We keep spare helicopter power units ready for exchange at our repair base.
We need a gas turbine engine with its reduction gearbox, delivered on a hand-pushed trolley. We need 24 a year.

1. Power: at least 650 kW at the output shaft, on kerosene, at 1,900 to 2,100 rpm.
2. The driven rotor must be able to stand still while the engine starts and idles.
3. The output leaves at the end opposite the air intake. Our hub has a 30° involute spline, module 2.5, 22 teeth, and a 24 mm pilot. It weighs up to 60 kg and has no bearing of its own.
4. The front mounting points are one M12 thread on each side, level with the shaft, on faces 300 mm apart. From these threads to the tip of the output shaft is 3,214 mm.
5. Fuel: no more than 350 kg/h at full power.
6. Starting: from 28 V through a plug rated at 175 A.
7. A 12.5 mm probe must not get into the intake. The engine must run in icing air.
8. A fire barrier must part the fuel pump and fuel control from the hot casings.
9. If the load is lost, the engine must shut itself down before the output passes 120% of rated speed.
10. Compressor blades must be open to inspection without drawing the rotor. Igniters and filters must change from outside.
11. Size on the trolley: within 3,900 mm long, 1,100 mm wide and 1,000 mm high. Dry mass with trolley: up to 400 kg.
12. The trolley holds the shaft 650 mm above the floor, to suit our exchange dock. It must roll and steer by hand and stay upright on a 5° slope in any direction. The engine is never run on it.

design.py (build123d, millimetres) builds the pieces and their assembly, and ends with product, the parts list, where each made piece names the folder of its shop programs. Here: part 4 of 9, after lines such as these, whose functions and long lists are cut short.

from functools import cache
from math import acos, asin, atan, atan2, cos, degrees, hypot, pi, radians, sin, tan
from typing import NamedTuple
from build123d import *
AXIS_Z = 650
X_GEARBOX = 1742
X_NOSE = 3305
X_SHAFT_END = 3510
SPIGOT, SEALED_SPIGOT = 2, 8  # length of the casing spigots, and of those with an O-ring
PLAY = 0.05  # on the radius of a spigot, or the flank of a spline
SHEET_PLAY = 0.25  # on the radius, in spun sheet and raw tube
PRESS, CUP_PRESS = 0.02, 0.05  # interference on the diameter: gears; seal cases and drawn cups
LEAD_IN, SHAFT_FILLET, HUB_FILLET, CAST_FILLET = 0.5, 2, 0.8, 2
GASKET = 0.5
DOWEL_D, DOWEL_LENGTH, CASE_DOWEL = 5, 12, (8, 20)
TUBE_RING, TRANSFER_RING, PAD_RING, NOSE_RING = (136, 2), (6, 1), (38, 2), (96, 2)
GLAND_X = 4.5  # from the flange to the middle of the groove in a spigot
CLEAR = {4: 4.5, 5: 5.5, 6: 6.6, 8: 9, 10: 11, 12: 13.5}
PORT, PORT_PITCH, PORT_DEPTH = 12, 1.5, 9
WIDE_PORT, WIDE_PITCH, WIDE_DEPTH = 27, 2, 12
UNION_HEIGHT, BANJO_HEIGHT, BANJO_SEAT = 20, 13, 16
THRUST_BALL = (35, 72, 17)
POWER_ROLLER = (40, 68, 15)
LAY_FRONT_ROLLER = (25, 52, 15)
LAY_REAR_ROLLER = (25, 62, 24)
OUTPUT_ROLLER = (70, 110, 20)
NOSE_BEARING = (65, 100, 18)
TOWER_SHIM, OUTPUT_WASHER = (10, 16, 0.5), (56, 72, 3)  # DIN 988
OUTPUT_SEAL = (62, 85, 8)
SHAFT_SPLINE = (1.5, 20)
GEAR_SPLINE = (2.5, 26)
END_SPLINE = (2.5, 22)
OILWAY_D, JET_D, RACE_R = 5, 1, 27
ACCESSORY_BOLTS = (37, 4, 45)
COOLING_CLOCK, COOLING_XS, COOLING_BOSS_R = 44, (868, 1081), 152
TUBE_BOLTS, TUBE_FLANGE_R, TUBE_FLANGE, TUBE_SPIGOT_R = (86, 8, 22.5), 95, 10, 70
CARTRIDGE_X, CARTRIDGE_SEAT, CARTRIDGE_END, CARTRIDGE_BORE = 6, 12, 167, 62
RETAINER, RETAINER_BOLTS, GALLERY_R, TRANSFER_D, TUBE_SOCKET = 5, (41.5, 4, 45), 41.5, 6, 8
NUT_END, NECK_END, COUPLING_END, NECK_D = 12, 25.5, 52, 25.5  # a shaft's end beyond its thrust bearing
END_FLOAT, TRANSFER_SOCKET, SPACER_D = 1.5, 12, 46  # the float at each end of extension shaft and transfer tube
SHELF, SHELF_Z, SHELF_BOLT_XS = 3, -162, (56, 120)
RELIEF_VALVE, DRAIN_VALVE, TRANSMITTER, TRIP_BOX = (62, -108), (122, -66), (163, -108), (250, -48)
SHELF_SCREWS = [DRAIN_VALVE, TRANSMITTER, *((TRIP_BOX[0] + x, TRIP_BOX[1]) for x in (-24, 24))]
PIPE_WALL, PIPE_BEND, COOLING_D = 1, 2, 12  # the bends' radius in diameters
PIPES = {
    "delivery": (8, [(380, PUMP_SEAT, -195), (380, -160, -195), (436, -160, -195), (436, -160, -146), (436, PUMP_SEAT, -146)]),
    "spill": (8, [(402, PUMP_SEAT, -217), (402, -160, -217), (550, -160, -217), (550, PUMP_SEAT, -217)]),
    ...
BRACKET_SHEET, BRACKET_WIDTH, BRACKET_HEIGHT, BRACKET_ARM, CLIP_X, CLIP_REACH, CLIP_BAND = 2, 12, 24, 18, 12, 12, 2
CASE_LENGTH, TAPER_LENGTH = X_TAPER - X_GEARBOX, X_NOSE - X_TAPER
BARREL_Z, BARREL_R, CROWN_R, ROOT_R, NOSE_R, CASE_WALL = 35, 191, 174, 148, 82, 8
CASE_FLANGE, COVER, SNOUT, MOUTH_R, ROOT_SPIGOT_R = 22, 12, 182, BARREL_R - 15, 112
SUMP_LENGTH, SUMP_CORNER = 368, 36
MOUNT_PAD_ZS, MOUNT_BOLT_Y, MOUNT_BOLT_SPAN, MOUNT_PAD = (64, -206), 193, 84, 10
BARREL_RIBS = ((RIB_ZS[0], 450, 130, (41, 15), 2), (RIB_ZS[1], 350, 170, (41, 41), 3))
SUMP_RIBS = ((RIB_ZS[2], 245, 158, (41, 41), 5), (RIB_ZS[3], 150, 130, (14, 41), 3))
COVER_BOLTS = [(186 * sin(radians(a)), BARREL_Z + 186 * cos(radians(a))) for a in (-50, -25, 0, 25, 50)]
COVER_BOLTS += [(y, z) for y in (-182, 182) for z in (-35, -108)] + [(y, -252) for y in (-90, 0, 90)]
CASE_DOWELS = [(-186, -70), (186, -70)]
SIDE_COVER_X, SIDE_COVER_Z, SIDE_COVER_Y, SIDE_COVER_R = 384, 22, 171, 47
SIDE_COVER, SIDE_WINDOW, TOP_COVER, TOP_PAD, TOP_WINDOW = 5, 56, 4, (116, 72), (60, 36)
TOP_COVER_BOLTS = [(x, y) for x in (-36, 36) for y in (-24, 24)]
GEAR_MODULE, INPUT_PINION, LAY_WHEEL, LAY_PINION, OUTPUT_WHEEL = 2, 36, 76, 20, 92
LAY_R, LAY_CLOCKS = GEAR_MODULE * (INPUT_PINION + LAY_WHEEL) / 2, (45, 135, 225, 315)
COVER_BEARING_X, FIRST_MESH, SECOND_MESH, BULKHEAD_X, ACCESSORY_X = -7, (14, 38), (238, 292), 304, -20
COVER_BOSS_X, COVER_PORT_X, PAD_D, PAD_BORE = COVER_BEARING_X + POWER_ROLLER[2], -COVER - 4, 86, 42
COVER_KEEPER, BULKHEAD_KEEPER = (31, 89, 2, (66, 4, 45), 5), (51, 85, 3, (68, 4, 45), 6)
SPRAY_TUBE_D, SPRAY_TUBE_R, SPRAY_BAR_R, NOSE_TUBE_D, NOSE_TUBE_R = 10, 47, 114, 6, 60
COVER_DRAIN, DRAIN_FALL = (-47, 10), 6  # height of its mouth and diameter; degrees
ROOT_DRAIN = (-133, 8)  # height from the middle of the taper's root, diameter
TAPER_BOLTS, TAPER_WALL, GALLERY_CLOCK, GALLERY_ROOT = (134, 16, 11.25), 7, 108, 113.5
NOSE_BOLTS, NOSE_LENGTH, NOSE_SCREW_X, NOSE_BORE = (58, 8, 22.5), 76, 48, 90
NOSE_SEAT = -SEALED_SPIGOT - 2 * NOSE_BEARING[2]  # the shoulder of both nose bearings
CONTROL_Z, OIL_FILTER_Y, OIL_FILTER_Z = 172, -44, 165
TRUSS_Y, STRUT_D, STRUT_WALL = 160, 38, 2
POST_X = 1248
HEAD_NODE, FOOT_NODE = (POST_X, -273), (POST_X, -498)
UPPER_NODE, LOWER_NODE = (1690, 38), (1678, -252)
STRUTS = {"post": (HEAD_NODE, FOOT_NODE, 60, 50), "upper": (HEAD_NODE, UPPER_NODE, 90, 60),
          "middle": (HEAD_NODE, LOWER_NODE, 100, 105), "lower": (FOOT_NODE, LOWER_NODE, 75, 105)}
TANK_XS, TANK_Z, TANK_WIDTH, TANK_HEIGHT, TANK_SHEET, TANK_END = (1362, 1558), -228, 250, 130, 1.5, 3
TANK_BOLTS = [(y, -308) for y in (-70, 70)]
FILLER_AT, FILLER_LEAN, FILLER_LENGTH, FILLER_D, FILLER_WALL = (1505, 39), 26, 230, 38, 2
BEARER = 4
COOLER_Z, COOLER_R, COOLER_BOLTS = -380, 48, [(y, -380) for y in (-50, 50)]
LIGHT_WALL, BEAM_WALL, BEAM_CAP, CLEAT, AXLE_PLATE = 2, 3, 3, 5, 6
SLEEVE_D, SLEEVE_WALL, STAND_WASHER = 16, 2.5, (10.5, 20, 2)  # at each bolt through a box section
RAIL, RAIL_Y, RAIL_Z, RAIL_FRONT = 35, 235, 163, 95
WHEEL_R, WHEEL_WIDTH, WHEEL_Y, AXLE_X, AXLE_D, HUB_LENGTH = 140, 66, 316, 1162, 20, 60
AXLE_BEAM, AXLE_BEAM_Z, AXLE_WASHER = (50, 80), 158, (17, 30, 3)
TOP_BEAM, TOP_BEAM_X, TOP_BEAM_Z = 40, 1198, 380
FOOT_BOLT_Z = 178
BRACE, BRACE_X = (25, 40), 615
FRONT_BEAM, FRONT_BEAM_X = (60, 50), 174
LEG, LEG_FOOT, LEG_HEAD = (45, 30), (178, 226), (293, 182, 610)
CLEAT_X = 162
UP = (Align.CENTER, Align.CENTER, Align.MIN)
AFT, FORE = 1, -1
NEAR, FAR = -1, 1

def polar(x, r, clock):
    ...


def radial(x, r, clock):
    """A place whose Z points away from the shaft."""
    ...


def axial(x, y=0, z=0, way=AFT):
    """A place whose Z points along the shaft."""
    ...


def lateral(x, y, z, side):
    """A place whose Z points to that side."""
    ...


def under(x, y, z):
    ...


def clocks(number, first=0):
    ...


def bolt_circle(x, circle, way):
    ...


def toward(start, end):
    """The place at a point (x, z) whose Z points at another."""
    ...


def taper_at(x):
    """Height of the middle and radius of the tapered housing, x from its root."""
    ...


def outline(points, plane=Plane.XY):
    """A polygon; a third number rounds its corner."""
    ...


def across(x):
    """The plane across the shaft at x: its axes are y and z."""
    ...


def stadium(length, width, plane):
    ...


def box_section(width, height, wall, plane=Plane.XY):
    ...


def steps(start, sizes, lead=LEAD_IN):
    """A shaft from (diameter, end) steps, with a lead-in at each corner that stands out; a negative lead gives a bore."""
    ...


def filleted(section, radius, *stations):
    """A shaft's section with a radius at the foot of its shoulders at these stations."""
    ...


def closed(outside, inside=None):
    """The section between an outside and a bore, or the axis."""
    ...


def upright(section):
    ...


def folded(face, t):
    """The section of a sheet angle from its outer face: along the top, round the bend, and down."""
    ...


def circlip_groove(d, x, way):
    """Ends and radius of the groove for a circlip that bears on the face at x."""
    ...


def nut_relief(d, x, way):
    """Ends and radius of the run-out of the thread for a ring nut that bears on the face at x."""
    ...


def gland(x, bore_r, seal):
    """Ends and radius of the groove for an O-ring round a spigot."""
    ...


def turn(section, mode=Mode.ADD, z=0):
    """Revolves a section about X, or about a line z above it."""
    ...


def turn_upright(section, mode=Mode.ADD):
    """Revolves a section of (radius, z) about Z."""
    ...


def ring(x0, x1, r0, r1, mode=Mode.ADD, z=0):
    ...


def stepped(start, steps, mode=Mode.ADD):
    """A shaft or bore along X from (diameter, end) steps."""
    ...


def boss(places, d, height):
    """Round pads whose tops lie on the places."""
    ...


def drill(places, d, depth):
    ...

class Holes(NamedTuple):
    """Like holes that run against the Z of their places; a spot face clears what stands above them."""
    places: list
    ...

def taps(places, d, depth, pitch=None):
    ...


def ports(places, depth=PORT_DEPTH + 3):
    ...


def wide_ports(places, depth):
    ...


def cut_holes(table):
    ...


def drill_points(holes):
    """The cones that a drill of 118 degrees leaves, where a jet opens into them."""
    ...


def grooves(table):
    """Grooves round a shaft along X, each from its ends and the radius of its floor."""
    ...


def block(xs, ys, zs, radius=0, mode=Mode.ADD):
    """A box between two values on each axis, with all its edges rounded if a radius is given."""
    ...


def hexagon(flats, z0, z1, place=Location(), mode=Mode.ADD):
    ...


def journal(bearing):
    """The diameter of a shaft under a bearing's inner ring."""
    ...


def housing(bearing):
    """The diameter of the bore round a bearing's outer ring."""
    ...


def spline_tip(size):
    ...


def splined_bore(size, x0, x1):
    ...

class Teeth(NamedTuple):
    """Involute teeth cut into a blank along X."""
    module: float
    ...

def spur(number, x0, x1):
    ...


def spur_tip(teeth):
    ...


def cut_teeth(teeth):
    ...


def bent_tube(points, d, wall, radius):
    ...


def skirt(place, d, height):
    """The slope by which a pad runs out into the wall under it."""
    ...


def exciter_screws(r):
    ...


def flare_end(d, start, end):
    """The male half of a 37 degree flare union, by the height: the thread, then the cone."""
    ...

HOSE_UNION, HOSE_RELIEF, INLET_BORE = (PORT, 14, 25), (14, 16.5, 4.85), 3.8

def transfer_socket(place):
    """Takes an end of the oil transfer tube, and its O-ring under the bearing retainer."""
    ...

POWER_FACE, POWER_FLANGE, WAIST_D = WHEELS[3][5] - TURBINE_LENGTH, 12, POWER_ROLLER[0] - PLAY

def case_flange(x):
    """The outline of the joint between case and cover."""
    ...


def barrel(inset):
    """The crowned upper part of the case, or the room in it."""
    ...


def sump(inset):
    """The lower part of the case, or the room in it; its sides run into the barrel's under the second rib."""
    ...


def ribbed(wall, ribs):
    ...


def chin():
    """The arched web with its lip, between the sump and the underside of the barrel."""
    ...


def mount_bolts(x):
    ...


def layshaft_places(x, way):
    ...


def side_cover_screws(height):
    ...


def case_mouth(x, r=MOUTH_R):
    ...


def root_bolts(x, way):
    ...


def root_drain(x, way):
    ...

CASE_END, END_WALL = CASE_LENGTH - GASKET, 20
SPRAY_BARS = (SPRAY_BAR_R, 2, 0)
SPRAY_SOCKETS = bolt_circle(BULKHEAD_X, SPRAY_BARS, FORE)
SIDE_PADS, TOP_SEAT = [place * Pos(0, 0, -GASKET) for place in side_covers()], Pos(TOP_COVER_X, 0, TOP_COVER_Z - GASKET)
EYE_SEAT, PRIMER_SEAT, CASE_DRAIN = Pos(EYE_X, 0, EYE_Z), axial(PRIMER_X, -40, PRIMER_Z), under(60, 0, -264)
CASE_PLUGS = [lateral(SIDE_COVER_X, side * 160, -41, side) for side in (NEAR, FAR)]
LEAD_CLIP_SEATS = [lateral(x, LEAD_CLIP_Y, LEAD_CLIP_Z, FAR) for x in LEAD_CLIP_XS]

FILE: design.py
# Places, diameter, height
CASE_BOSSES = [(SIDE_PADS, 2 * SIDE_COVER_R + 4, 40), (CASE_PLUGS, 26, 40), ([EYE_SEAT], 34, 30), ([PRIMER_SEAT], 40, 44), ([CASE_DRAIN], 44, 12),
               (LEAD_CLIP_SEATS, 14, 20)]
BULKHEAD_BOSSES = [([axial(BULKHEAD_X, way=FORE)], 156, 26), (layshaft_places(BULKHEAD_X, FORE), 80, 30), (SPRAY_SOCKETS, 22, 14)]
BULKHEAD_SEATS = [Holes([axial(BULKHEAD_X, way=FORE)], housing(OUTPUT_ROLLER), OUTPUT_ROLLER[2], "bore"),
                  Holes(layshaft_places(BULKHEAD_X, FORE), housing(LAY_REAR_ROLLER), LAY_REAR_ROLLER[2], "bore")]
BULKHEAD_OPENINGS = [Holes(seat.places, round(seat.d) - 10, 2 * seat.depth) for seat in BULKHEAD_SEATS]
SIDE_SEATS = Holes(SIDE_PADS, 2 * SIDE_COVER_R + 2, 6, "spot")
CASE_HOLES = [
    SIDE_SEATS, *BULKHEAD_SEATS, Holes(SPRAY_SOCKETS, SPRAY_TUBE_D + 0.1, TUBE_SOCKET, "bore"),
    taps([pad * screw for pad in SIDE_PADS for screw in side_cover_screws(0)], 5, 12), taps(bolt_circle(BULKHEAD_X, BULKHEAD_KEEPER[3], FORE), 6, 15),
    taps([TOP_SEAT * Pos(x, y) for x, y in TOP_COVER_BOLTS], 5, 10), taps([EYE_SEAT], 10, 20), taps(LEAD_CLIP_SEATS, 4, 6),
    ports([*CASE_PLUGS, PRIMER_SEAT]), Holes(CASE_PLUGS, 8, 48), wide_ports([CASE_DRAIN], 20),
    taps([axial(GASKET, y, z, FORE) for y, z in COVER_BOLTS], 8, 15), taps(mount_bolts(GASKET), 10, 26),
    Holes([axial(GASKET, y, z, FORE) for y, z in CASE_DOWELS], CASE_DOWEL[0] - PRESS, 12, "ream"),
    taps(root_bolts(CASE_END, AFT), 8, 15), Holes(root_drain(CASE_END, AFT), ROOT_DRAIN[1], END_WALL)]


# The second rib flares into the boss of the side cover
SIDE_WEB = [(SIDE_COVER_X + x, SIDE_COVER_Z + z, *radius) for x, z, *radius in ((-90, 3), (-90, -3), (-58, -3, 30), (-33, -35), (-33, 3))]


def gear_case_body():
    end, wall = CASE_LENGTH, BULKHEAD_X
    with BuildPart() as room:
        add([barrel(CASE_WALL), sump(CASE_WALL)])
        # the chin is cored out, and a bulkhead carries the rear bearings
        block((SUMP_LENGTH - 30, SUMP_LENGTH + 8), (-82, 82), (-210, -100), 6)
        block((wall + 8, wall + 18), (-200, 200), (-300, 300), mode=Mode.SUBTRACT)
        for places, d, height in BULKHEAD_BOSSES + CASE_BOSSES[2:4]:
            drill(places, d, height)
    with BuildPart() as case:
        add([ribbed(barrel(0), BARREL_RIBS), ribbed(sump(0), SUMP_RIBS)])
        extrude(case_flange(0), CASE_FLANGE)
        add(chin())
        skirt(EYE_SEAT, CASE_BOSSES[2][1], 16)
        extrude(outline(SIDE_WEB, Plane.XZ), SIDE_COVER_Y - 4, both=True)
        for places, d, height in CASE_BOSSES:
            boss(places, d, height)
        for side in (NEAR, FAR):  # the galleries run on from the plugs to the taper
            for x, r, clock in ((SIDE_COVER_X, 158, 117), (end, ROOT_R - 1.5, GALLERY_ROOT)):
                with BuildSketch(Plane(polar(x, r, side * clock) + Vector(0, 0, BARREL_Z), z_dir=(1, 0, 0))):
                    Circle(5.5)
            loft(ruled=True)
        extrude(stadium(*TOP_PAD, Plane(TOP_SEAT)), -30)
        add(room.part, mode=Mode.SUBTRACT)
        split(bisect_by=across(GASKET))
        split(bisect_by=across(CASE_END), keep=Keep.BOTTOM)
        # mouth, openings behind the bearings, and windows
        extrude(case_mouth(0), CASE_FLANGE, mode=Mode.SUBTRACT)
        ring(end - END_WALL - 1, end, 0, ROOT_SPIGOT_R, Mode.SUBTRACT, BARREL_Z)
        cut_holes(BULKHEAD_OPENINGS)
        extrude(stadium(200, 90, across(wall).shift_origin((wall, 0, -195))), 30, mode=Mode.SUBTRACT)
        extrude(stadium(*TOP_WINDOW, Plane(TOP_SEAT)), -32, mode=Mode.SUBTRACT)
        drill(SIDE_PADS, SIDE_WINDOW, 40)
    return case.part


def make_gear_case():
    with BuildPart() as case:
        add(gear_case_body())
        cut_holes(CASE_HOLES)
    return case.part


def make_case_gasket():
    with BuildPart() as gasket:
        extrude(case_flange(0), GASKET)
        extrude(case_mouth(0), GASKET, mode=Mode.SUBTRACT)
        drill([axial(GASKET, y, z) for y, z in COVER_BOLTS + CASE_DOWELS], CLEAR[8], GASKET)
        drill(mount_bolts(0), CLEAR[10], GASKET)
    return gasket.part


def make_taper_gasket():
    with BuildPart() as gasket:
        ring(0, GASKET, ROOT_SPIGOT_R + SHEET_PLAY, ROOT_R, z=BARREL_Z)
        drill(root_bolts(0, FORE) + root_drain(0, FORE), CLEAR[8], GASKET)
    return gasket.part


def control_screws(x):
    return [axial(x, y, CONTROL_Z, FORE) for y in (-2, 92)]


SNOUT_FLANGE, SNOUT_TIP, COVER_SPIGOT, SMALL_BOSS = 14, -SNOUT - SEALED_SPIGOT, 3, 24
SNOUT_OUTSIDE = [(SNOUT_TIP, TUBE_SPIGOT_R - PLAY), (-SNOUT, TUBE_SPIGOT_R - PLAY), (-SNOUT, TUBE_FLANGE_R), (SNOUT_FLANGE - SNOUT, TUBE_FLANGE_R),
                 (SNOUT_FLANGE - SNOUT, 52, 10), (-COVER, 56, 10), (-COVER, 68), (0, 68), (0, 56), (COVER_BOSS_X, 56)]
SNOUT_INSIDE = steps(SNOUT_TIP, [(2 * TUBE_SPIGOT_R - 12, -SNOUT), (housing(THRUST_BALL), THRUST_BALL[2] - SNOUT), (CARTRIDGE_BORE, COVER_BEARING_X),
                                 (housing(POWER_ROLLER), COVER_BOSS_X)], -LEAD_IN)
SNOUT_GLAND = gland(-SNOUT - GLAND_X, TUBE_SPIGOT_R, TUBE_RING)
GEAR_FEED, EARTH_SEAT = radial(-140, 68, 0), axial(COVER_PORT_X, 0, -200, FORE)
OIL_FILTER_SEAT, SNOUT_FEED = axial(COVER_PORT_X, OIL_FILTER_Y, OIL_FILTER_Z, FORE), axial(-SNOUT, 0, GALLERY_R, FORE)
# The chip detector lies at the floor of the sump
GEAR_VENT, CHIP_SEAT = axial(COVER_PORT_X, 122, -8, FORE), axial(COVER_PORT_X, -60, -222, FORE)
BAR_PORTS, BAR_MOUTHS = bolt_circle(COVER_PORT_X, SPRAY_BARS, FORE), bolt_circle(COVER_BOSS_X, SPRAY_BARS, AFT)
COVER_PORTS = [GEAR_VENT, CHIP_SEAT]
DRAIN_MOUTH, MAIN_GALLERY = Pos(-SNOUT - 1, 0, COVER_DRAIN[0]) * Rot(0, DRAIN_FALL - 90, 0), 7
COVER_SPIGOT_SECTION = closed([(0, MOUTH_R - PLAY), (COVER_SPIGOT - 1, MOUTH_R - PLAY), (COVER_SPIGOT, MOUTH_R - 1)],
                              [(x, MOUTH_R - CASE_WALL) for x in (0, COVER_SPIGOT)])
COVER_BOSSES = [(layshaft_places(COVER_BOSS_X, AFT), 66, 12), (bolt_circle(COVER_BOSS_X, COVER_KEEPER[3], AFT), 30, 12),
                (BAR_MOUTHS, SMALL_BOSS, 12)]
GEAR_COVER_HOLES = [
    Holes(layshaft_places(COVER_BOSS_X, AFT), housing(LAY_FRONT_ROLLER), LAY_FRONT_ROLLER[2], "bore"),
    Holes(layshaft_places(ACCESSORY_X, FORE), PAD_BORE, COVER_BEARING_X - ACCESSORY_X, "bore"),
    taps([radial(0, LAY_R, a) * p for a in LAY_CLOCKS for p in bolt_circle(ACCESSORY_X, ACCESSORY_BOLTS, FORE)], 5, 12),
    taps(bolt_circle(-SNOUT, RETAINER_BOLTS, FORE) + bolt_circle(COVER_BOSS_X, COVER_KEEPER[3], AFT), 5, 13),
    taps(bolt_circle(-SNOUT, TUBE_BOLTS, FORE), 8, SNOUT_FLANGE + 3), taps([EARTH_SEAT], 8, 14), taps(control_screws(-COVER), 6, 10),
    ports([GEAR_FEED, OIL_FILTER_SEAT, *BAR_PORTS]), Holes(BAR_MOUTHS, SPRAY_TUBE_D + 0.1, COVER, sink=16),
    Holes(bolt_circle(COVER_BOSS_X, (SPRAY_TUBE_R, 2, 0), AFT), SPRAY_TUBE_D + 0.1, TUBE_SOCKET, "bore"),
    Holes([axial(0, y, z) for y, z in COVER_BOLTS], CLEAR[8], COVER), Holes(mount_bolts(-COVER), CLEAR[10], COVER),
    Holes([axial(0, y, z) for y, z in CASE_DOWELS], CASE_DOWEL[0] + 0.03, COVER, "ream"), ports(COVER_PORTS, 3 - COVER_PORT_X),
    # the feed, a jet aimed at each of the pinion's bearings, the galleries to transfer tube and spray tube, and the heat shield's drain
    Holes([GEAR_FEED], MAIN_GALLERY, 29),
    *(Holes([Pos(face + 5 * way, 0, CARTRIDGE_BORE / 2 - 0.6) * Rot(0, -135 * way, 0)], 1.6, depth)
      for face, way, depth in ((THRUST_BALL[2] - SNOUT, AFT, 16), (COVER_BEARING_X, FORE, 22))),
    Holes([SNOUT_FEED * Pos(0, 0, -TRANSFER_SOCKET)], 4, SNOUT + GEAR_FEED.position.X - TRANSFER_SOCKET),
    Holes([axial(COVER_BOSS_X - TUBE_SOCKET, 0, SPRAY_TUBE_R)], MAIN_GALLERY, COVER_BOSS_X - TUBE_SOCKET - GEAR_FEED.position.X),
    Holes([DRAIN_MOUTH], COVER_DRAIN[1], SNOUT + COVER_BOSS_X)]


def gear_cover_body():
    with BuildPart() as cover:
        extrude(case_flange(0), -COVER)
        turn(COVER_SPIGOT_SECTION, z=BARREL_Z)
        turn(closed(SNOUT_OUTSIDE))
        # beads over the main gallery and under the drain
        ring(GEAR_FEED.position.X, -COVER, 0, 10, z=SPRAY_TUBE_R)
        boss([DRAIN_MOUTH * Pos(0, 0, -8)], 22, SNOUT - COVER)
        boss(layshaft_places(ACCESSORY_X, FORE), PAD_D, 12)
        for places, d, height in COVER_BOSSES:
            boss(places, d, height)
        boss([GEAR_FEED, OIL_FILTER_SEAT, EARTH_SEAT], SMALL_BOSS, 21)
        boss(COVER_PORTS + BAR_PORTS, SMALL_BOSS, -COVER_PORT_X)
        boss(control_screws(-COVER), 16, COVER + 4)
        turn(closed(SNOUT_INSIDE), Mode.SUBTRACT)
    return cover.part


def make_gear_cover():
    with BuildPart() as cover:
        add(gear_cover_body())
        grooves([SNOUT_GLAND])
        cut_holes(GEAR_COVER_HOLES + transfer_socket(SNOUT_FEED))
        drill_points(transfer_socket(SNOUT_FEED)[-1])
    return cover.part


def make_ring_keeper(size, openings=()):
    """Holds the middle bearing's outer ring with its bore, and those of the four layshafts with its rim."""
    bore_r, rim_r, thick, screws, d = size
    with BuildPart() as keeper:
        ring(0, thick, bore_r, rim_r)
        drill(bolt_circle(thick, screws, AFT), CLEAR[d], thick)
        for z in openings:
            drill([axial(thick, 0, z)], 12, thick)
    return keeper.part


def make_cover_keeper():
    return make_ring_keeper(COVER_KEEPER, (SPRAY_TUBE_R, -SPRAY_TUBE_R))


SPRAY_XS = (COVER_BOSS_X - TUBE_SOCKET + 0.2, 70)
SPRAY_TUBE = [(x, 0, way * SPRAY_TUBE_R) for way in (1, -1) for x in SPRAY_XS[::way]]


def mesh_jets(mesh, z, angle):
    """Two jets to each side of a tube that lies z above the shaft, spread over the width of the teeth."""
    return [Pos(0, 0, z) * radial(mesh[0] + share * (mesh[1] - mesh[0]), SPRAY_TUBE_D / 2, side * angle)
            for share in (0.25, 0.75) for side in (NEAR, FAR)]


SPRAY_JETS = Holes(mesh_jets(FIRST_MESH, SPRAY_TUBE_R, 130) + mesh_jets(FIRST_MESH, -SPRAY_TUBE_R, 50), 0.9, 2 * PIPE_WALL)
SPRAY_BAR_XS = (-3, BULKHEAD_X + TUBE_SOCKET)
# Into two meshes of the second stage, into the rear bearings of their layshafts, and on the output wheel's hub before its bearing
BAR_JETS = [Holes(mesh_jets(SECOND_MESH, 0, 127), JET_D, 2 * PIPE_WALL),
            Holes([radial(BULKHEAD_X - 8, 0, a) * Rot(0, aft, 0) * Pos(0, 0, SPRAY_TUBE_D / 2) for a, aft in ((114, 7), (-114, 7), (180, 3))],
                  0.8, 2 * PIPE_WALL)]


def make_spray_bar():
    """Stands in the bulkhead; as the cover goes on, a drift through its open port guides the bar into the countersink."""
    with BuildPart() as bar:
        ring(*SPRAY_BAR_XS, SPRAY_TUBE_D / 2 - PIPE_WALL, SPRAY_TUBE_D / 2)
        cut_holes(BAR_JETS)
    return bar.part


def make_spray_tube():
    """From the gallery in the cover, round the input pinion with jets into its four meshes, to a blind socket."""
    with BuildPart() as tube:
        bent_tube(SPRAY_TUBE, SPRAY_TUBE_D, PIPE_WALL, PIPE_BEND * SPRAY_TUBE_D)
        cut_holes([SPRAY_JETS])
    return tube.part


INPUT_SPLINE, INPUT_TEETH = Teeth(*SHAFT_SPLINE, -SNOUT - COUPLING_END, -SNOUT - NECK_END), spur(INPUT_PINION, FIRST_MESH[0] - 2, FIRST_MESH[1] + 2)
INPUT_SHAFT = steps(INPUT_SPLINE.x0, [
    (spline_tip(SHAFT_SPLINE), INPUT_SPLINE.x1), (NECK_D, -SNOUT - NUT_END), (THRUST_BALL[0], -SNOUT), (journal(THRUST_BALL), THRUST_BALL[2] + 1 - SNOUT),
    (WAIST_D, COVER_BEARING_X - 6), (journal(POWER_ROLLER), COVER_BOSS_X), (46, INPUT_TEETH.x0), (spur_tip(INPUT_TEETH), INPUT_TEETH.x1)])
INPUT_SHAFT = filleted(INPUT_SHAFT, SHAFT_FILLET, INPUT_TEETH.x0)
INPUT_GROOVES = [nut_relief(THRUST_BALL[0], -SNOUT, FORE)]


def make_input_pinion():
    with BuildPart() as pinion:
        turn(closed(INPUT_SHAFT))
        grooves(INPUT_GROOVES)
        cut_teeth(INPUT_SPLINE)
        cut_teeth(INPUT_TEETH)
    return pinion.part


LAY_NOSE, LAY_COLLAR, LAY_END, QUILL_FLATS, QUILL_DEPTH = ACCESSORY_X + 0.2, FIRST_MESH[1] + 10, BULKHEAD_X + LAY_REAR_ROLLER[2], 10, 14
LAY_SPLINE, LAY_TEETH = Teeth(*SHAFT_SPLINE, COVER_BOSS_X + 1, LAY_COLLAR - 16), spur(LAY_PINION, SECOND_MESH[0] - 2, SECOND_MESH[1] + 2)
LAYSHAFT = steps(LAY_NOSE, [
    (20, COVER_BEARING_X - 4), (journal(LAY_FRONT_ROLLER), LAY_SPLINE.x0), (spline_tip(SHAFT_SPLINE), LAY_SPLINE.x1), (NECK_D, LAY_COLLAR),
    (34, LAY_COLLAR + 5), (27, LAY_TEETH.x0), (spur_tip(LAY_TEETH), LAY_TEETH.x1), (33, BULKHEAD_X), (journal(LAY_REAR_ROLLER), LAY_END + 4)])
LAYSHAFT = filleted(filleted(LAYSHAFT, SHAFT_FILLET, LAY_COLLAR + 5, LAY_TEETH.x0), HUB_FILLET, LAY_TEETH.x1)
LAYSHAFT_GROOVES = [circlip_groove(LAY_FRONT_ROLLER[0], COVER_BEARING_X, FORE), circlip_groove(LAY_REAR_ROLLER[0], LAY_END, AFT)]


def make_layshaft():
    """The long waist twists, so that all four layshafts share the load."""
    with BuildPart() as shaft:
        turn(closed(LAYSHAFT))
        grooves(LAYSHAFT_GROOVES)
        cut_teeth(LAY_SPLINE)
        cut_teeth(LAY_TEETH)
        hexagon(QUILL_FLATS, 0, QUILL_DEPTH, axial(LAY_NOSE), Mode.SUBTRACT)  # drives an accessory
    return shaft.part


LAY_WHEEL_TEETH, OUTPUT_TEETH = spur(LAY_WHEEL, *FIRST_MESH), spur(OUTPUT_WHEEL, *SECOND_MESH)
LAY_WHEEL_BLANK = steps(COVER_BOSS_X, [(33, FIRST_MESH[0] - 3), (44, FIRST_MESH[0]), (spur_tip(LAY_WHEEL_TEETH), FIRST_MESH[1]), (44, LAY_COLLAR)])
LAY_WHEEL_BLANK = filleted(LAY_WHEEL_BLANK, HUB_FILLET, FIRST_MESH[0] - 3, *FIRST_MESH)
OUTPUT_WHEEL_BLANK = filleted(steps(SECOND_MESH[0], [(spur_tip(OUTPUT_TEETH), SECOND_MESH[1]), (81, BULKHEAD_X)]), SHAFT_FILLET, SECOND_MESH[1])
LAY_WEB, OUTPUT_WEB = (23, 66, 9, 3), (44, 81, 17, 4)  # the recess on each side: radii, depth, corner
# The small hole marks the tooth that lies in line with a tooth of the spline, and so of the pinion: all four marks are set outward
LAY_WHEEL_HOLES = [Holes(bolt_circle(FIRST_MESH[1] - LAY_WEB[2], circle, AFT), d, LAY_WEB[2]) for circle, d in (((45, 6, 30), 20), ((58, 1, 0), 3))]


def webbed_wheel(blank, teeth, web, socket):
    r0, r1, depth, corner = web
    turn(closed(blank))
    for face, way in ((teeth.x0, AFT), (teeth.x1, FORE)):
        turn([(face, r0), (face + way * depth, r0, corner), (face + way * depth, r1, corner), (face, r1)], Mode.SUBTRACT)
    cut_teeth(teeth)
    splined_bore(socket, blank[0][0], blank[-1][0])


def make_lay_wheel():
    with BuildPart() as wheel:
        webbed_wheel(LAY_WHEEL_BLANK, LAY_WHEEL_TEETH, LAY_WEB, SHAFT_SPLINE)
        cut_holes(LAY_WHEEL_HOLES)
    return wheel.part

def make_output_wheel():
    with BuildPart() as wheel:
        webbed_wheel(OUTPUT_WHEEL_BLANK, OUTPUT_TEETH, OUTPUT_WEB, GEAR_SPLINE)
    return wheel.part


NOSE_X, SHAFT_TIP = X_NOSE - X_GEARBOX, X_SHAFT_END - X_GEARBOX
WHEEL_SPLINE = Teeth(*GEAR_SPLINE, SECOND_MESH[0] + 3, BULKHEAD_X - 18)
HUB_SPLINE = Teeth(*END_SPLINE, NOSE_X + NOSE_LENGTH + 14, NOSE_X + NOSE_LENGTH + 50, 30)  # ISO 4156, for the driven hub
OUTPUT_NUT_X = SECOND_MESH[0] - OUTPUT_WASHER[2]
OUTPUT_SHAFT = steps(OUTPUT_NUT_X - 16, [
    (55, OUTPUT_NUT_X + 1), (OUTPUT_WASHER[0] - 0.1, WHEEL_SPLINE.x0), (spline_tip(GEAR_SPLINE), WHEEL_SPLINE.x1),
    (58, BULKHEAD_X + 0.5), (journal(OUTPUT_ROLLER), BULKHEAD_X + OUTPUT_ROLLER[2]),
    (78, BULKHEAD_X + 40), (66, NOSE_X + NOSE_SEAT - 20), (74, NOSE_X + NOSE_SEAT), (journal(NOSE_BEARING), NOSE_X - SEALED_SPIGOT),
    (NOSE_BEARING[0], NOSE_X + 8), (OUTPUT_SEAL[0], HUB_SPLINE.x0), (spline_tip(END_SPLINE), HUB_SPLINE.x1)])
OUTPUT_SHAFT = filleted(OUTPUT_SHAFT, SHAFT_FILLET, BULKHEAD_X + 0.5, BULKHEAD_X + 40, NOSE_X + NOSE_SEAT - 20)
OUTPUT_SHAFT += [*((HUB_SPLINE.x1 + x, r) for x, r in ((0, 24), (34, 20), (42, 20), (48, 12))), (SHAFT_TIP - 3, 12), (SHAFT_TIP, 9)]
OUTPUT_RELIEFS = [nut_relief(55, OUTPUT_NUT_X - 2, FORE), nut_relief(NOSE_BEARING[0], NOSE_X - SEALED_SPIGOT, AFT)]
OUTPUT_BORE = Holes([axial(OUTPUT_SHAFT[0][0], way=FORE)], 44, NOSE_X - OUTPUT_NUT_X)


def make_output_shaft():
    with BuildPart() as shaft:
        turn(closed(OUTPUT_SHAFT))
        grooves(OUTPUT_RELIEFS)
        cut_teeth(WHEEL_SPLINE)
        cut_teeth(HUB_SPLINE)
        cut_holes([OUTPUT_BORE])
    return shaft.part


def taper_cone(x0, x1, grow, mode=Mode.ADD):
    sections = []
    for x in (x0, x1):
        z, r = taper_at(x)
        with BuildSketch(Plane((x, 0, z), x_dir=(0, 0, -1), z_dir=(1, 0, 0))) as sketch:
            Circle(r + grow)
        sections.append(sketch.sketch)
    loft(sections, ruled=True, mode=mode)


def on_taper(x, clock, lift=0):
    z, r = taper_at(x)
    return Pos(0, 0, z) * radial(x, r + lift, clock)


ROOT_SPIGOT, ROOT_FLANGE, ROOT_POCKET, TAPER_SEAT = 6, 12, (44, 38, 5), TAPER_LENGTH + NOSE_SEAT
ROOT_POCKET_R = TAPER_BOLTS[0] - 9
ROOT_POCKETS = [Pos(0, 0, BARREL_Z) * radial(ROOT_FLANGE + ROOT_POCKET[0] / 2, ROOT_POCKET_R, a) for a in clocks(*TAPER_BOLTS[1:])]
GALLERY_PLUGS = [on_taper(x, side * GALLERY_CLOCK, 2) for side in (NEAR, FAR) for x in (200, 440)]
TAPER_PORTS = [on_taper(1004, 0, 12), on_taper(1046, 0, 5), on_taper(675, 0, 3), on_taper(118, 164, 4)]
NOSE_FEED, NOSE_FEED_BOSS, NOSE_SOCKET_X, NOSE_GALLERY = TAPER_PORTS[3], 28, TAPER_SEAT - 34, axial(TAPER_LENGTH, 0, -NOSE_TUBE_R)
TAPER_HOLES = [
    Holes([axial(TAPER_LENGTH)], housing(NOSE_BEARING), -NOSE_SEAT, "bore"), taps(bolt_circle(TAPER_LENGTH, NOSE_BOLTS, AFT), 6, 15),
    Holes(root_bolts(0, FORE), CLEAR[8], ROOT_FLANGE), Holes(root_drain(0, FORE), ROOT_DRAIN[1], 66),
    ports(TAPER_PORTS), Holes(TAPER_PORTS[:3], 4, 44), Holes(GALLERY_PLUGS, 11, 6, "spot"), taps(GALLERY_PLUGS, 5, 11),
    # the sockets of the nose tube, the plug behind it, and the jet into the nose bearings
    Holes([NOSE_FEED], NOSE_TUBE_D + 0.2, NOSE_FEED_BOSS), taps([NOSE_GALLERY], 8, 11),
    Holes([NOSE_GALLERY], NOSE_TUBE_D + 0.2, TAPER_LENGTH - NOSE_SOCKET_X),
    Holes([Pos(TAPER_SEAT - 2, 0, 1 - NOSE_BORE / 2) * Rot(0, 45, 0)], 1.6, 22)]


def taper_body():
    end, seat = TAPER_LENGTH, TAPER_SEAT
    with BuildPart() as beads:
        # raised edge over the nose, and the pad on the crown
        taper_cone(end - 22, end - 14, 2.5)
        split(bisect_by=Plane.XY.offset(-26))
    with BuildPart() as pad:
        taper_cone(600, 750, 1.5)
        extrude(stadium(130, 100, Plane.XY.shift_origin((675, 0, 0))), 200, mode=Mode.INTERSECT)
    with BuildPart() as taper:
        taper_cone(0, end, 0)
        add([beads.part, pad.part])
        skirt(TAPER_PORTS[0], SMALL_BOSS, 18)
        for side in (NEAR, FAR):  # beads along both sides
            for x, clock in ((0, GALLERY_ROOT), (140, GALLERY_CLOCK), (end - 16, GALLERY_CLOCK)):
                with BuildSketch(Plane(on_taper(x, side * clock, -1.5).position, z_dir=(1, 0, 0))):
                    Circle(4.5)
            loft(ruled=True)
        ring(-ROOT_SPIGOT, 0, 0, ROOT_SPIGOT_R - PLAY, z=BARREL_Z)
        turn(closed([(-ROOT_SPIGOT, 104), (6, 104), (ROOT_FLANGE + 6, 117), (70, 117)]), Mode.SUBTRACT, BARREL_Z)
        taper_cone(64, seat - 14, -TAPER_WALL, Mode.SUBTRACT)
        boss(TAPER_PORTS[:3], SMALL_BOSS, 20)
        boss([NOSE_FEED], SMALL_BOSS, NOSE_FEED_BOSS)
        boss([axial(NOSE_SOCKET_X, 0, -NOSE_TUBE_R, FORE)], 18, 22)
        ring(seat - 15, end, 0, NOSE_BORE / 2, Mode.SUBTRACT)
        with BuildSketch(*(Plane(place) for place in ROOT_POCKETS)):
            RectangleRounded(*ROOT_POCKET)
        extrude(amount=30, mode=Mode.SUBTRACT)
    return taper.part


def make_tapered_housing():
    with BuildPart() as taper:
        add(taper_body())
        cut_holes(TAPER_HOLES)
    return taper.part


NOSE_TUBE = [*((NOSE_FEED * Pos(0, 0, -z)).position for z in (16, 44)), *(Vector(NOSE_SOCKET_X + x, 0, -NOSE_TUBE_R) for x in (-50, TUBE_SOCKET))]


def make_nose_tube():
    """Leads oil along the floor of the taper to the nose bearings."""
    with BuildPart() as tube:
        bent_tube(NOSE_TUBE, NOSE_TUBE_D, PIPE_WALL, PIPE_BEND * NOSE_TUBE_D)
    return tube.part


OUTPUT_SEAL_X = NOSE_LENGTH - 6
NOSE_OUTSIDE = [*steps(-SEALED_SPIGOT, [(NOSE_BEARING[1] - 2 * PLAY, 1)])[:2], (0, NOSE_BEARING[1] / 2 - PLAY), (0, NOSE_R - 4), (NOSE_LENGTH, 68, 16),
                (NOSE_LENGTH, 45)]
NOSE_INSIDE = [(-SEALED_SPIGOT, NOSE_BORE / 2), (OUTPUT_SEAL_X - 16, NOSE_BORE / 2), (OUTPUT_SEAL_X - 12, OUTPUT_SEAL[1] / 2),
               (OUTPUT_SEAL_X, OUTPUT_SEAL[1] / 2), (OUTPUT_SEAL_X, 33), (NOSE_LENGTH, 33)]
NOSE_GLAND = gland(-GLAND_X, NOSE_BEARING[1] / 2, NOSE_RING)
NOSE_HOLES = [Holes(bolt_circle(0, NOSE_BOLTS, FORE), CLEAR[6], NOSE_SCREW_X),
              Holes(bolt_circle(NOSE_LENGTH, NOSE_BOLTS, AFT), 11, NOSE_LENGTH - NOSE_SCREW_X, "bore")]


def make_nose_cap():
    with BuildPart() as cap:
        turn(closed(NOSE_OUTSIDE, NOSE_INSIDE))
        grooves([NOSE_GLAND])
        cut_holes(NOSE_HOLES)
    return cap.part


SIDE_COVER_EDGE = [(0, SIDE_COVER_R), (SIDE_COVER - 1.5, SIDE_COVER_R), (SIDE_COVER, SIDE_COVER_R - 1.5)]
SIDE_COVER_HOLES = [Holes(side_cover_screws(SIDE_COVER), CLEAR[5], SIDE_COVER, sink=11.2)]


def make_side_cover():
    with BuildPart() as cover:
        turn_upright(upright(closed(SIDE_COVER_EDGE)))
        cut_holes(SIDE_COVER_HOLES)
    return cover.part


def make_side_gasket():
    with BuildPart() as gasket:
        Cylinder(SIDE_COVER_R, GASKET, align=UP)
        drill([Pos(0, 0, GASKET)], SIDE_WINDOW, GASKET)
        drill(side_cover_screws(GASKET), CLEAR[5], GASKET)
    return gasket.part


def top_plate(thick):
    extrude(stadium(*TOP_PAD, Plane.XY), thick)
    drill([Pos(x, y, thick) for x, y in TOP_COVER_BOLTS], CLEAR[5], thick)


def make_top_cover():
    with BuildPart() as cover:
        top_plate(TOP_COVER)
    return cover.part


def make_top_gasket():
    with BuildPart() as gasket:
        top_plate(GASKET)
        extrude(stadium(*TOP_WINDOW, Plane.XY), GASKET, mode=Mode.SUBTRACT)
    return gasket.part


# ================================================================ Mount trusses
PAD_FACE = X_GEARBOX - COVER - MOUNT_PAD


def stub_ends(node):
    """The end and the length of each stub of a cast node."""
    ends = []
    for a, b, at_a, at_b in STRUTS.values():
        if node in (a, b):
            other, length = (b, at_a) if node == a else (a, at_b)
            ends.append((Pos(-node[0], 0, -node[1]) * toward(node, other) * Pos(0, 0, length), length))
    return ends


def stubs(node, casting, radius, heart=None):
    """They are blended into the node's heart, and hollow at the end where a strut is butt-welded on."""
    cones = [Solid.make_cone(STRUT_D / 2 - 1 - k / 2, STRUT_D / 2 + 1, length, Plane(end).offset(-length))
             for k, (end, length) in enumerate(stub_ends(node))]
    heart = heart or [casting.part]
    add(cones)
    fillet(new_edges(*heart, *cones, combined=casting.part), radius)
    with BuildPart(mode=Mode.PRIVATE) as socket:
        Cylinder(STUB_SOCKET[0] / 2, 2 * STUB_SOCKET[1])
        fillet(socket.edges().filter_by(GeomType.CIRCLE), 6)
    with Locations(*(end for end, _ in stub_ends(node))):
        add(socket.part, mode=Mode.SUBTRACT)


STUB_SOCKET, NODE_HALF = (STRUT_D - 2 * STRUT_WALL, 14), 21
HEAD_FRONT = TOP_BEAM_X + TOP_BEAM / 2 - POST_X
HEAD_SEAT = axial(HEAD_FRONT, 0, TOP_BEAM_Z - AXIS_Z - HEAD_NODE[1], FORE)
FOOT_SEAT, FOOT_BOSS = axial(AXLE_X + AXLE_BEAM[0] / 2 - POST_X, 0, FOOT_BOLT_Z - AXIS_Z - FOOT_NODE[1], FORE), 30
HEAD_THREAD, FOOT_THREAD = taps([HEAD_SEAT], 10, 24), taps([FOOT_SEAT], 10, 22)


def head_node_body():
    with BuildPart() as node:
        extrude(outline([(HEAD_FRONT, 22, 5), (HEAD_FRONT, -42, 24), (32, -42, 24), (32, 22, 5)], Plane.XZ), NODE_HALF, both=True)
        stubs(HEAD_NODE, node, 2)
        extrude(outline([(-12, 30), (-12, -14, 9), (12, -14, 9), (12, 30)], Plane.XZ), NODE_HALF + 1, both=True, mode=Mode.SUBTRACT)
    return node.part


def make_head_node():
    """Its fork takes the airframe's lug; on the trolley a bolt holds the front prong."""
    with BuildPart() as node:
        add(head_node_body())
        cut_holes([HEAD_THREAD])
    return node.part


def foot_node_body():
    ball, seat = Solid.make_sphere(NODE_HALF + 2), Solid.make_cylinder(FOOT_BOSS / 2, 60, Plane(FOOT_SEAT).offset(-60))
    with BuildPart() as node:
        add([ball, seat])
        stubs(FOOT_NODE, node, 6, [ball, seat])
    return node.part


def make_foot_node():
    with BuildPart() as node:
        add(foot_node_body())
        cut_holes([FOOT_THREAD])
    return node.part


def make_upper_node():
    face = PAD_FACE - UPPER_NODE[0]
    with BuildPart() as node:
        extrude(outline([(face, -26), (face, 82), (face - 10, 82), (-34, 14), (-22, -26)], Plane.XZ), NODE_HALF, both=True)
        fillet([e for e in node.edges() if e.center().X < face - 1], 5)
        stubs(UPPER_NODE, node, 6)
    return node.part


def make_lower_node():
    face = PAD_FACE - LOWER_NODE[0]
    with BuildPart() as node:
        extrude(outline([(face, 0), (face, 98), (face - 12, 98), (-8, 22), (-8, -20), (8, -20)], Plane.XZ), NODE_HALF, both=True)
        fillet([e for e in node.edges() if e.center().X < face - 1], 5)
        stubs(LOWER_NODE, node, 5)
    return node.part


def strut_length(name):
    a, b, at_a, at_b = STRUTS[name]
    return hypot(b[0] - a[0], b[1] - a[1]) - at_a - at_b


def make_tube(d, wall, length):
    with BuildPart() as tube:
        with BuildSketch():
            Circle(d / 2)
            Circle(d / 2 - wall, mode=Mode.SUBTRACT)
        extrude(amount=length)
    return tube.part


def make_strut(name):
    return make_tube(STRUT_D, STRUT_WALL, strut_length(name))


PAD_REACH = MOUNT_BOLT_Y - TRUSS_Y
MOUNT_PAD_HOLES = [Holes([axial(MOUNT_PAD, PAD_REACH, way * MOUNT_BOLT_SPAN / 2) for way in (1, -1)], CLEAR[10], MOUNT_PAD)]


def make_mount_pad():
    """Its bolts lie on the side of +Y."""
    with BuildPart() as pad:
        extrude(outline([(-26, -58, 6), (PAD_REACH + 11, -58, 12), (PAD_REACH + 11, 58, 12), (-26, 58, 6)], Plane.YZ), MOUNT_PAD)
        cut_holes(MOUNT_PAD_HOLES)
    return pad.part


# ================================================================ Oil tank, brackets and pipes
BEARER_XS = (TANK_XS[0] - BEARER, TANK_XS[1])
TANK_TOP, TANK_FLOOR = TANK_Z + TANK_HEIGHT / 2, TANK_Z - TANK_HEIGHT / 2
# Two returns and the gearbox's vent on top; the engine's outlet and the drain beneath
TANK_BOSSES = [Pos(x, y, TANK_TOP) for x, y in ((1390, 40), (1400, -40), (1445, -40))] + [under(x, y, TANK_FLOOR) for x, y in ((1425, 40), (1400, -40))]
TANK_OUTLET, FILLER_FOOT = under(1475, -38, TANK_FLOOR), Pos(*FILLER_AT, TANK_TOP)
FILLER = FILLER_FOOT * Rot(-FILLER_LEAN, 0, 0)
TANK_LENGTH, TANK_HOLE, WIDE_HOLE = TANK_XS[1] - TANK_XS[0] - 2 * TANK_END, 18, FILLER_D - 2 * FILLER_WALL
TANK_HOLES = [Holes([Pos(-TANK_XS[0] - TANK_END, 0, -TANK_Z) * place for place in places], d, TANK_SHEET)
              for places, d in ((TANK_BOSSES, TANK_HOLE), ([TANK_OUTLET, FILLER_FOOT], WIDE_HOLE))]
TANK_BOSS, WIDE_BOSS = steps(-3, [(TANK_HOLE - 0.2, 0), (SMALL_BOSS, 7)]), steps(-3, [(WIDE_HOLE - 0.2, 0), (40, 10)])
TRAY_Z, TRAY_WIDTH = -188, 160


def make_tank_shell():
    with BuildPart() as shell:
        extrude(stadium(TANK_WIDTH, TANK_HEIGHT, Plane.YZ), TANK_LENGTH)
        extrude(stadium(TANK_WIDTH - 2 * TANK_SHEET, TANK_HEIGHT - 2 * TANK_SHEET, Plane.YZ), TANK_LENGTH, mode=Mode.SUBTRACT)
        cut_holes(TANK_HOLES)
    return shell.part


def make_tank_boss():
    with BuildPart() as socket:
        turn_upright(upright(closed(TANK_BOSS)))
        Hole(PORT / 2)
    return socket.part


def make_wide_boss():
    with BuildPart() as wide:
        turn_upright(upright(closed(WIDE_BOSS)))
        Hole(WIDE_PORT / 2)
    return wide.part


def make_filler_neck():
    """Rises past the torque tube on the far side, so that can and dipstick have the open air above them."""
    with BuildPart() as neck:
        turn_upright([(r, z) for r, zs in ((FILLER_D / 2, (-FILLER_D, FILLER_LENGTH)), (WIDE_HOLE / 2, (FILLER_LENGTH, -FILLER_D))) for z in zs])
        split(bisect_by=Plane(Rot(FILLER_LEAN, 0, 0)))
    return neck.part


def make_tank_tray():
    """The returning oil spreads over it and sheds its air; the dipstick passes its hole."""
    dipstick = Pos(FILLER_AT[0] - TANK_XS[0] - TANK_END, FILLER_AT[1] - round((TANK_TOP - TRAY_Z) * tan(radians(FILLER_LEAN))))
    with BuildPart() as tray:
        block((0, TANK_LENGTH), (-TRAY_WIDTH / 2, TRAY_WIDTH / 2), (-TANK_SHEET, 0))
        drill([dipstick], WIDE_HOLE, TANK_SHEET)
    return tray.part


def make_tank_end():
    with BuildPart() as plate:
        with BuildSketch(Plane.YZ):
            SlotOverall(TANK_WIDTH + 6, TANK_HEIGHT + 6)
            with Locations((0, -60)):
                RectangleRounded(170, 64, 10)
        extrude(amount=TANK_END)
        drill([axial(TANK_END, y, z - TANK_Z) for y, z in TANK_BOLTS], CLEAR[6], TANK_END)
    return plate.part


def make_tank_bearer(front):
    """A plate between the middle struts; the front one reaches down for the oil cooler."""
    x = BEARER_XS[0 if front else 1]
    z = HEAD_NODE[1] + (LOWER_NODE[1] - HEAD_NODE[1]) * (x + BEARER / 2 - POST_X) / (LOWER_NODE[0] - POST_X)
    low = COOLER_Z - 16 if front else -322
    half = [(TRUSS_Y - 10, z + 14), (TRUSS_Y - 10, z - 14), (110, z - 14, 10), (80, low, 10)]
    with BuildPart() as bearer:
        extrude(outline(half + [(-p[0], *p[1:]) for p in reversed(half)], Plane.YZ), BEARER, dir=(1, 0, 0))
        drill([axial(BEARER, y, z) for y in (-TRUSS_Y, TRUSS_Y)], STRUT_D + 0.2, BEARER)
        drill([axial(BEARER, y, at) for y, at in TANK_BOLTS + (COOLER_BOLTS if front else [])], CLEAR[6], BEARER)
    return bearer.part


ANGLE_XS, ANGLE_TOE, ANGLE_HEEL, ANGLE_DROP, ANGLE_SHEET = (228, 276), 14, -58, 128, 3
ANGLE_FACE = [(ANGLE_TOE, 0), (ANGLE_HEEL, 0, 2.5 * ANGLE_SHEET), (ANGLE_HEEL, -ANGLE_DROP)]
EXCITER_X, EXCITER_ZS = 262, (-55, -115)
EXCITER_SEATS = [lateral(EXCITER_X, ANGLE_HEEL + ANGLE_SHEET, z, FAR) for z in EXCITER_ZS]


def make_exciter_bracket():
    """An angle under the compressor casing, z from its upper face."""
    with BuildPart() as bracket:
        extrude(outline(folded(ANGLE_FACE, ANGLE_SHEET), across(ANGLE_XS[0])), ANGLE_XS[1] - ANGLE_XS[0], dir=(1, 0, 0))
        drill(exciter_screws(ANGLE_SHEET) + EXCITER_SEATS, CLEAR[6], ANGLE_SHEET)
    return bracket.part


BRACKET_FACE = [(BRACKET_ARM, BRACKET_HEIGHT), (0, BRACKET_HEIGHT, 2 * BRACKET_SHEET), (0, -5)]
BRACKET_HOLES = [taps([Pos(CLIP_X, 0, BRACKET_HEIGHT)], 4, BRACKET_SHEET + 2)]


def make_line_bracket():
    """From the flange bolt under whose head it lies."""
    with BuildPart() as bracket:
        extrude(outline(folded(BRACKET_FACE, BRACKET_SHEET), Plane.XZ), BRACKET_WIDTH / 2, both=True)
        drill([axial(BRACKET_SHEET)], CLEAR[5], BRACKET_SHEET)
        cut_holes(BRACKET_HOLES)
    return bracket.part


def make_valve_shelf():
    """Under the power turbine casing, z from its upper face."""
    with BuildPart() as shelf:
        extrude(outline([(40, 12, 8), (40, -132, 12), (180, -132, 12), (215, -70, 20), (285, -70, 10), (285, -25, 10), (170, -25, 20), (135, 12, 8)]),
                SHELF, dir=(0, 0, -1))
        drill([Pos(x, 0, 0) for x in SHELF_BOLT_XS] + [Pos(x, y, 0) for x, y in SHELF_SCREWS], CLEAR[6], SHELF)
        with BuildSketch(Pos(*RELIEF_VALVE)):
            SlotCenterPoint((0, -20), (0, 0), 12.5)
        extrude(amount=-SHELF, mode=Mode.SUBTRACT)
    return shelf.part


UNION_ZERO = 10  # the hose's union is measured forward from here
UNION_NIPPLE = [*((UNION_ZERO - z, r) for z, r in reversed(flare_end(*HOSE_UNION))), (UNION_ZERO - HOSE_UNION[1], 8), (0, 8)]
UNION_RELIEF, UNION_BORES = (UNION_ZERO - HOSE_RELIEF[1], UNION_ZERO - HOSE_RELIEF[0], HOSE_RELIEF[2]), [(5, 14), (8, 22)]
UNION_HEXAGONS = [(22, 0, 6), (17, 6, 22)]  # flats, from, to


def make_bulkhead_union():
    """The hose's nut screws on its cone, ahead of the firewall; the pipe is swaged in behind."""
    with BuildPart() as union:
        turn(closed(UNION_NIPPLE))
        grooves([UNION_RELIEF])
        for flats, x0, x1 in UNION_HEXAGONS:
            hexagon(flats, x0, x1, axial(0) * Rot(0, 0, 30))
        stepped(UNION_NIPPLE[0][0], UNION_BORES, Mode.SUBTRACT)
    return union.part


def make_pipe(name):
    """From its first point."""
    d, points = PIPES[name]
    with BuildPart() as pipe:
        bent_tube([Vector(p) - Vector(points[0]) for p in points], d, PIPE_WALL, PIPE_BEND * d)
    return pipe.part


COOLING_ENDS = (BANJO_SEAT, COOLING_XS[1] - COOLING_XS[0] - BANJO_SEAT)


def make_cooling_pipe():
    with BuildPart() as pipe:
        ring(*COOLING_ENDS, COOLING_D / 2 - PIPE_WALL, COOLING_D / 2)
    return pipe.part


# ================================================================ Trolley
BEAM_HALF = RAIL_Y + RAIL / 2
FRONT_BEAM_TOP = RAIL_Z + RAIL / 2 + FRONT_BEAM[1]
BRACE_SLOPE = degrees(atan2(TOP_BEAM_Z + 10 - RAIL_Z, TOP_BEAM_X - BRACE_X))
RAIL_LENGTH, RAIL_NOSE, RAIL_MITRE = AXLE_X - AXLE_BEAM[0] / 2 - RAIL_FRONT, 6, 18
BRACE_ENDS = (-26, round((TOP_BEAM_X - BRACE_X) / cos(radians(BRACE_SLOPE))) + 14)
AXLE_BEAM_HALF, AXLE_BAR, SLEEVE_HOLE = BEAM_HALF + 10, 25, SLEEVE_D + 0.2
RAIL_HOLES = [Holes([lateral(x - RAIL_FRONT, RAIL / 2, 0, FAR) for x in (CLEAT_X, BRACE_X)], SLEEVE_HOLE, RAIL)]
BRACE_HOLES = [Holes([lateral(0, BRACE[0] / 2, 0, FAR)], SLEEVE_HOLE, BRACE[0])]
TOP_BEAM_HOLES = [Holes([axial(TOP_BEAM / 2, y) for y in (-TRUSS_Y, TRUSS_Y)], SLEEVE_HOLE, TOP_BEAM)]
AXLE_BEAM_HOLES = [Holes([axial(AXLE_BEAM[0] / 2, y, FOOT_BOLT_Z - AXLE_BEAM_Z) for y in (-TRUSS_Y, TRUSS_Y)], SLEEVE_HOLE, AXLE_BEAM[0])]
# Vents of the welded hollows, under each leg and in the front beam's floor
BEAM_VENTS = Holes([*(Pos(LEG_FOOT[0] - FRONT_BEAM_X, y, FRONT_BEAM[1] / 2) for y in (-LEG_FOOT[1], LEG_FOOT[1])), under(0, 0, -FRONT_BEAM[1] / 2)], 4, 4)
# Sleeves keep the bolts from crushing the box sections, and are a little shorter than these are wide
SLEEVES = {joint: width - 0.2 for joint, width in (("Brace", BRACE[0] + RAIL), ("Cleat", RAIL), ("Top beam", TOP_BEAM), ("Axle beam", AXLE_BEAM[0]))}


def make_sleeve(joint):
    return make_tube(SLEEVE_D, SLEEVE_WALL, SLEEVES[joint])


def make_rail():
    with BuildPart() as rail:
        extrude(box_section(RAIL, RAIL, LIGHT_WALL, Plane.YZ), RAIL_LENGTH)
        split(bisect_by=Plane((RAIL_NOSE, 0, 0), z_dir=(cos(radians(RAIL_MITRE)), 0, -sin(radians(RAIL_MITRE)))))
        cut_holes(RAIL_HOLES)
    return rail.part


def make_brace():
    """Along X from its bolt hole."""
    with BuildPart() as brace:
        extrude(box_section(*BRACE, LIGHT_WALL, across(BRACE_ENDS[0])), BRACE_ENDS[1] - BRACE_ENDS[0])
        cut_holes(BRACE_HOLES)
    return brace.part


def make_front_beam():
    with BuildPart() as beam:
        extrude(box_section(*FRONT_BEAM, LIGHT_WALL, Plane.XZ), BEAM_HALF - BEAM_CAP, both=True)
        cut_holes([BEAM_VENTS])
    return beam.part


def make_beam_cap():
    with BuildPart() as cap:
        with BuildSketch():
            RectangleRounded(*FRONT_BEAM, 1.5 * LIGHT_WALL)
        extrude(amount=BEAM_CAP)
    return cap.part


def make_cleat():
    with BuildPart() as cleat:
        extrude(outline([(-14, RAIL / 2), (-14, -16, 5), (34, -16, 5), (34, RAIL / 2)], Plane.XZ), CLEAT / 2, both=True)
        drill([lateral(0, CLEAT / 2, 0, FAR)], CLEAR[10], CLEAT)
    return cleat.part


def leg_run(side):
    """From the middle of a leg's foot to the middle of its head."""
    return Vector(LEG_HEAD[0] - LEG_FOOT[0], side * (LEG_HEAD[1] - LEG_FOOT[1]), LEG_HEAD[2] - FRONT_BEAM_TOP)


def leg_place(side):
    return Plane((LEG_FOOT[0], side * LEG_FOOT[1], FRONT_BEAM_TOP), x_dir=Vector(0, 1, 0).cross(leg_run(side)), z_dir=leg_run(side)).location
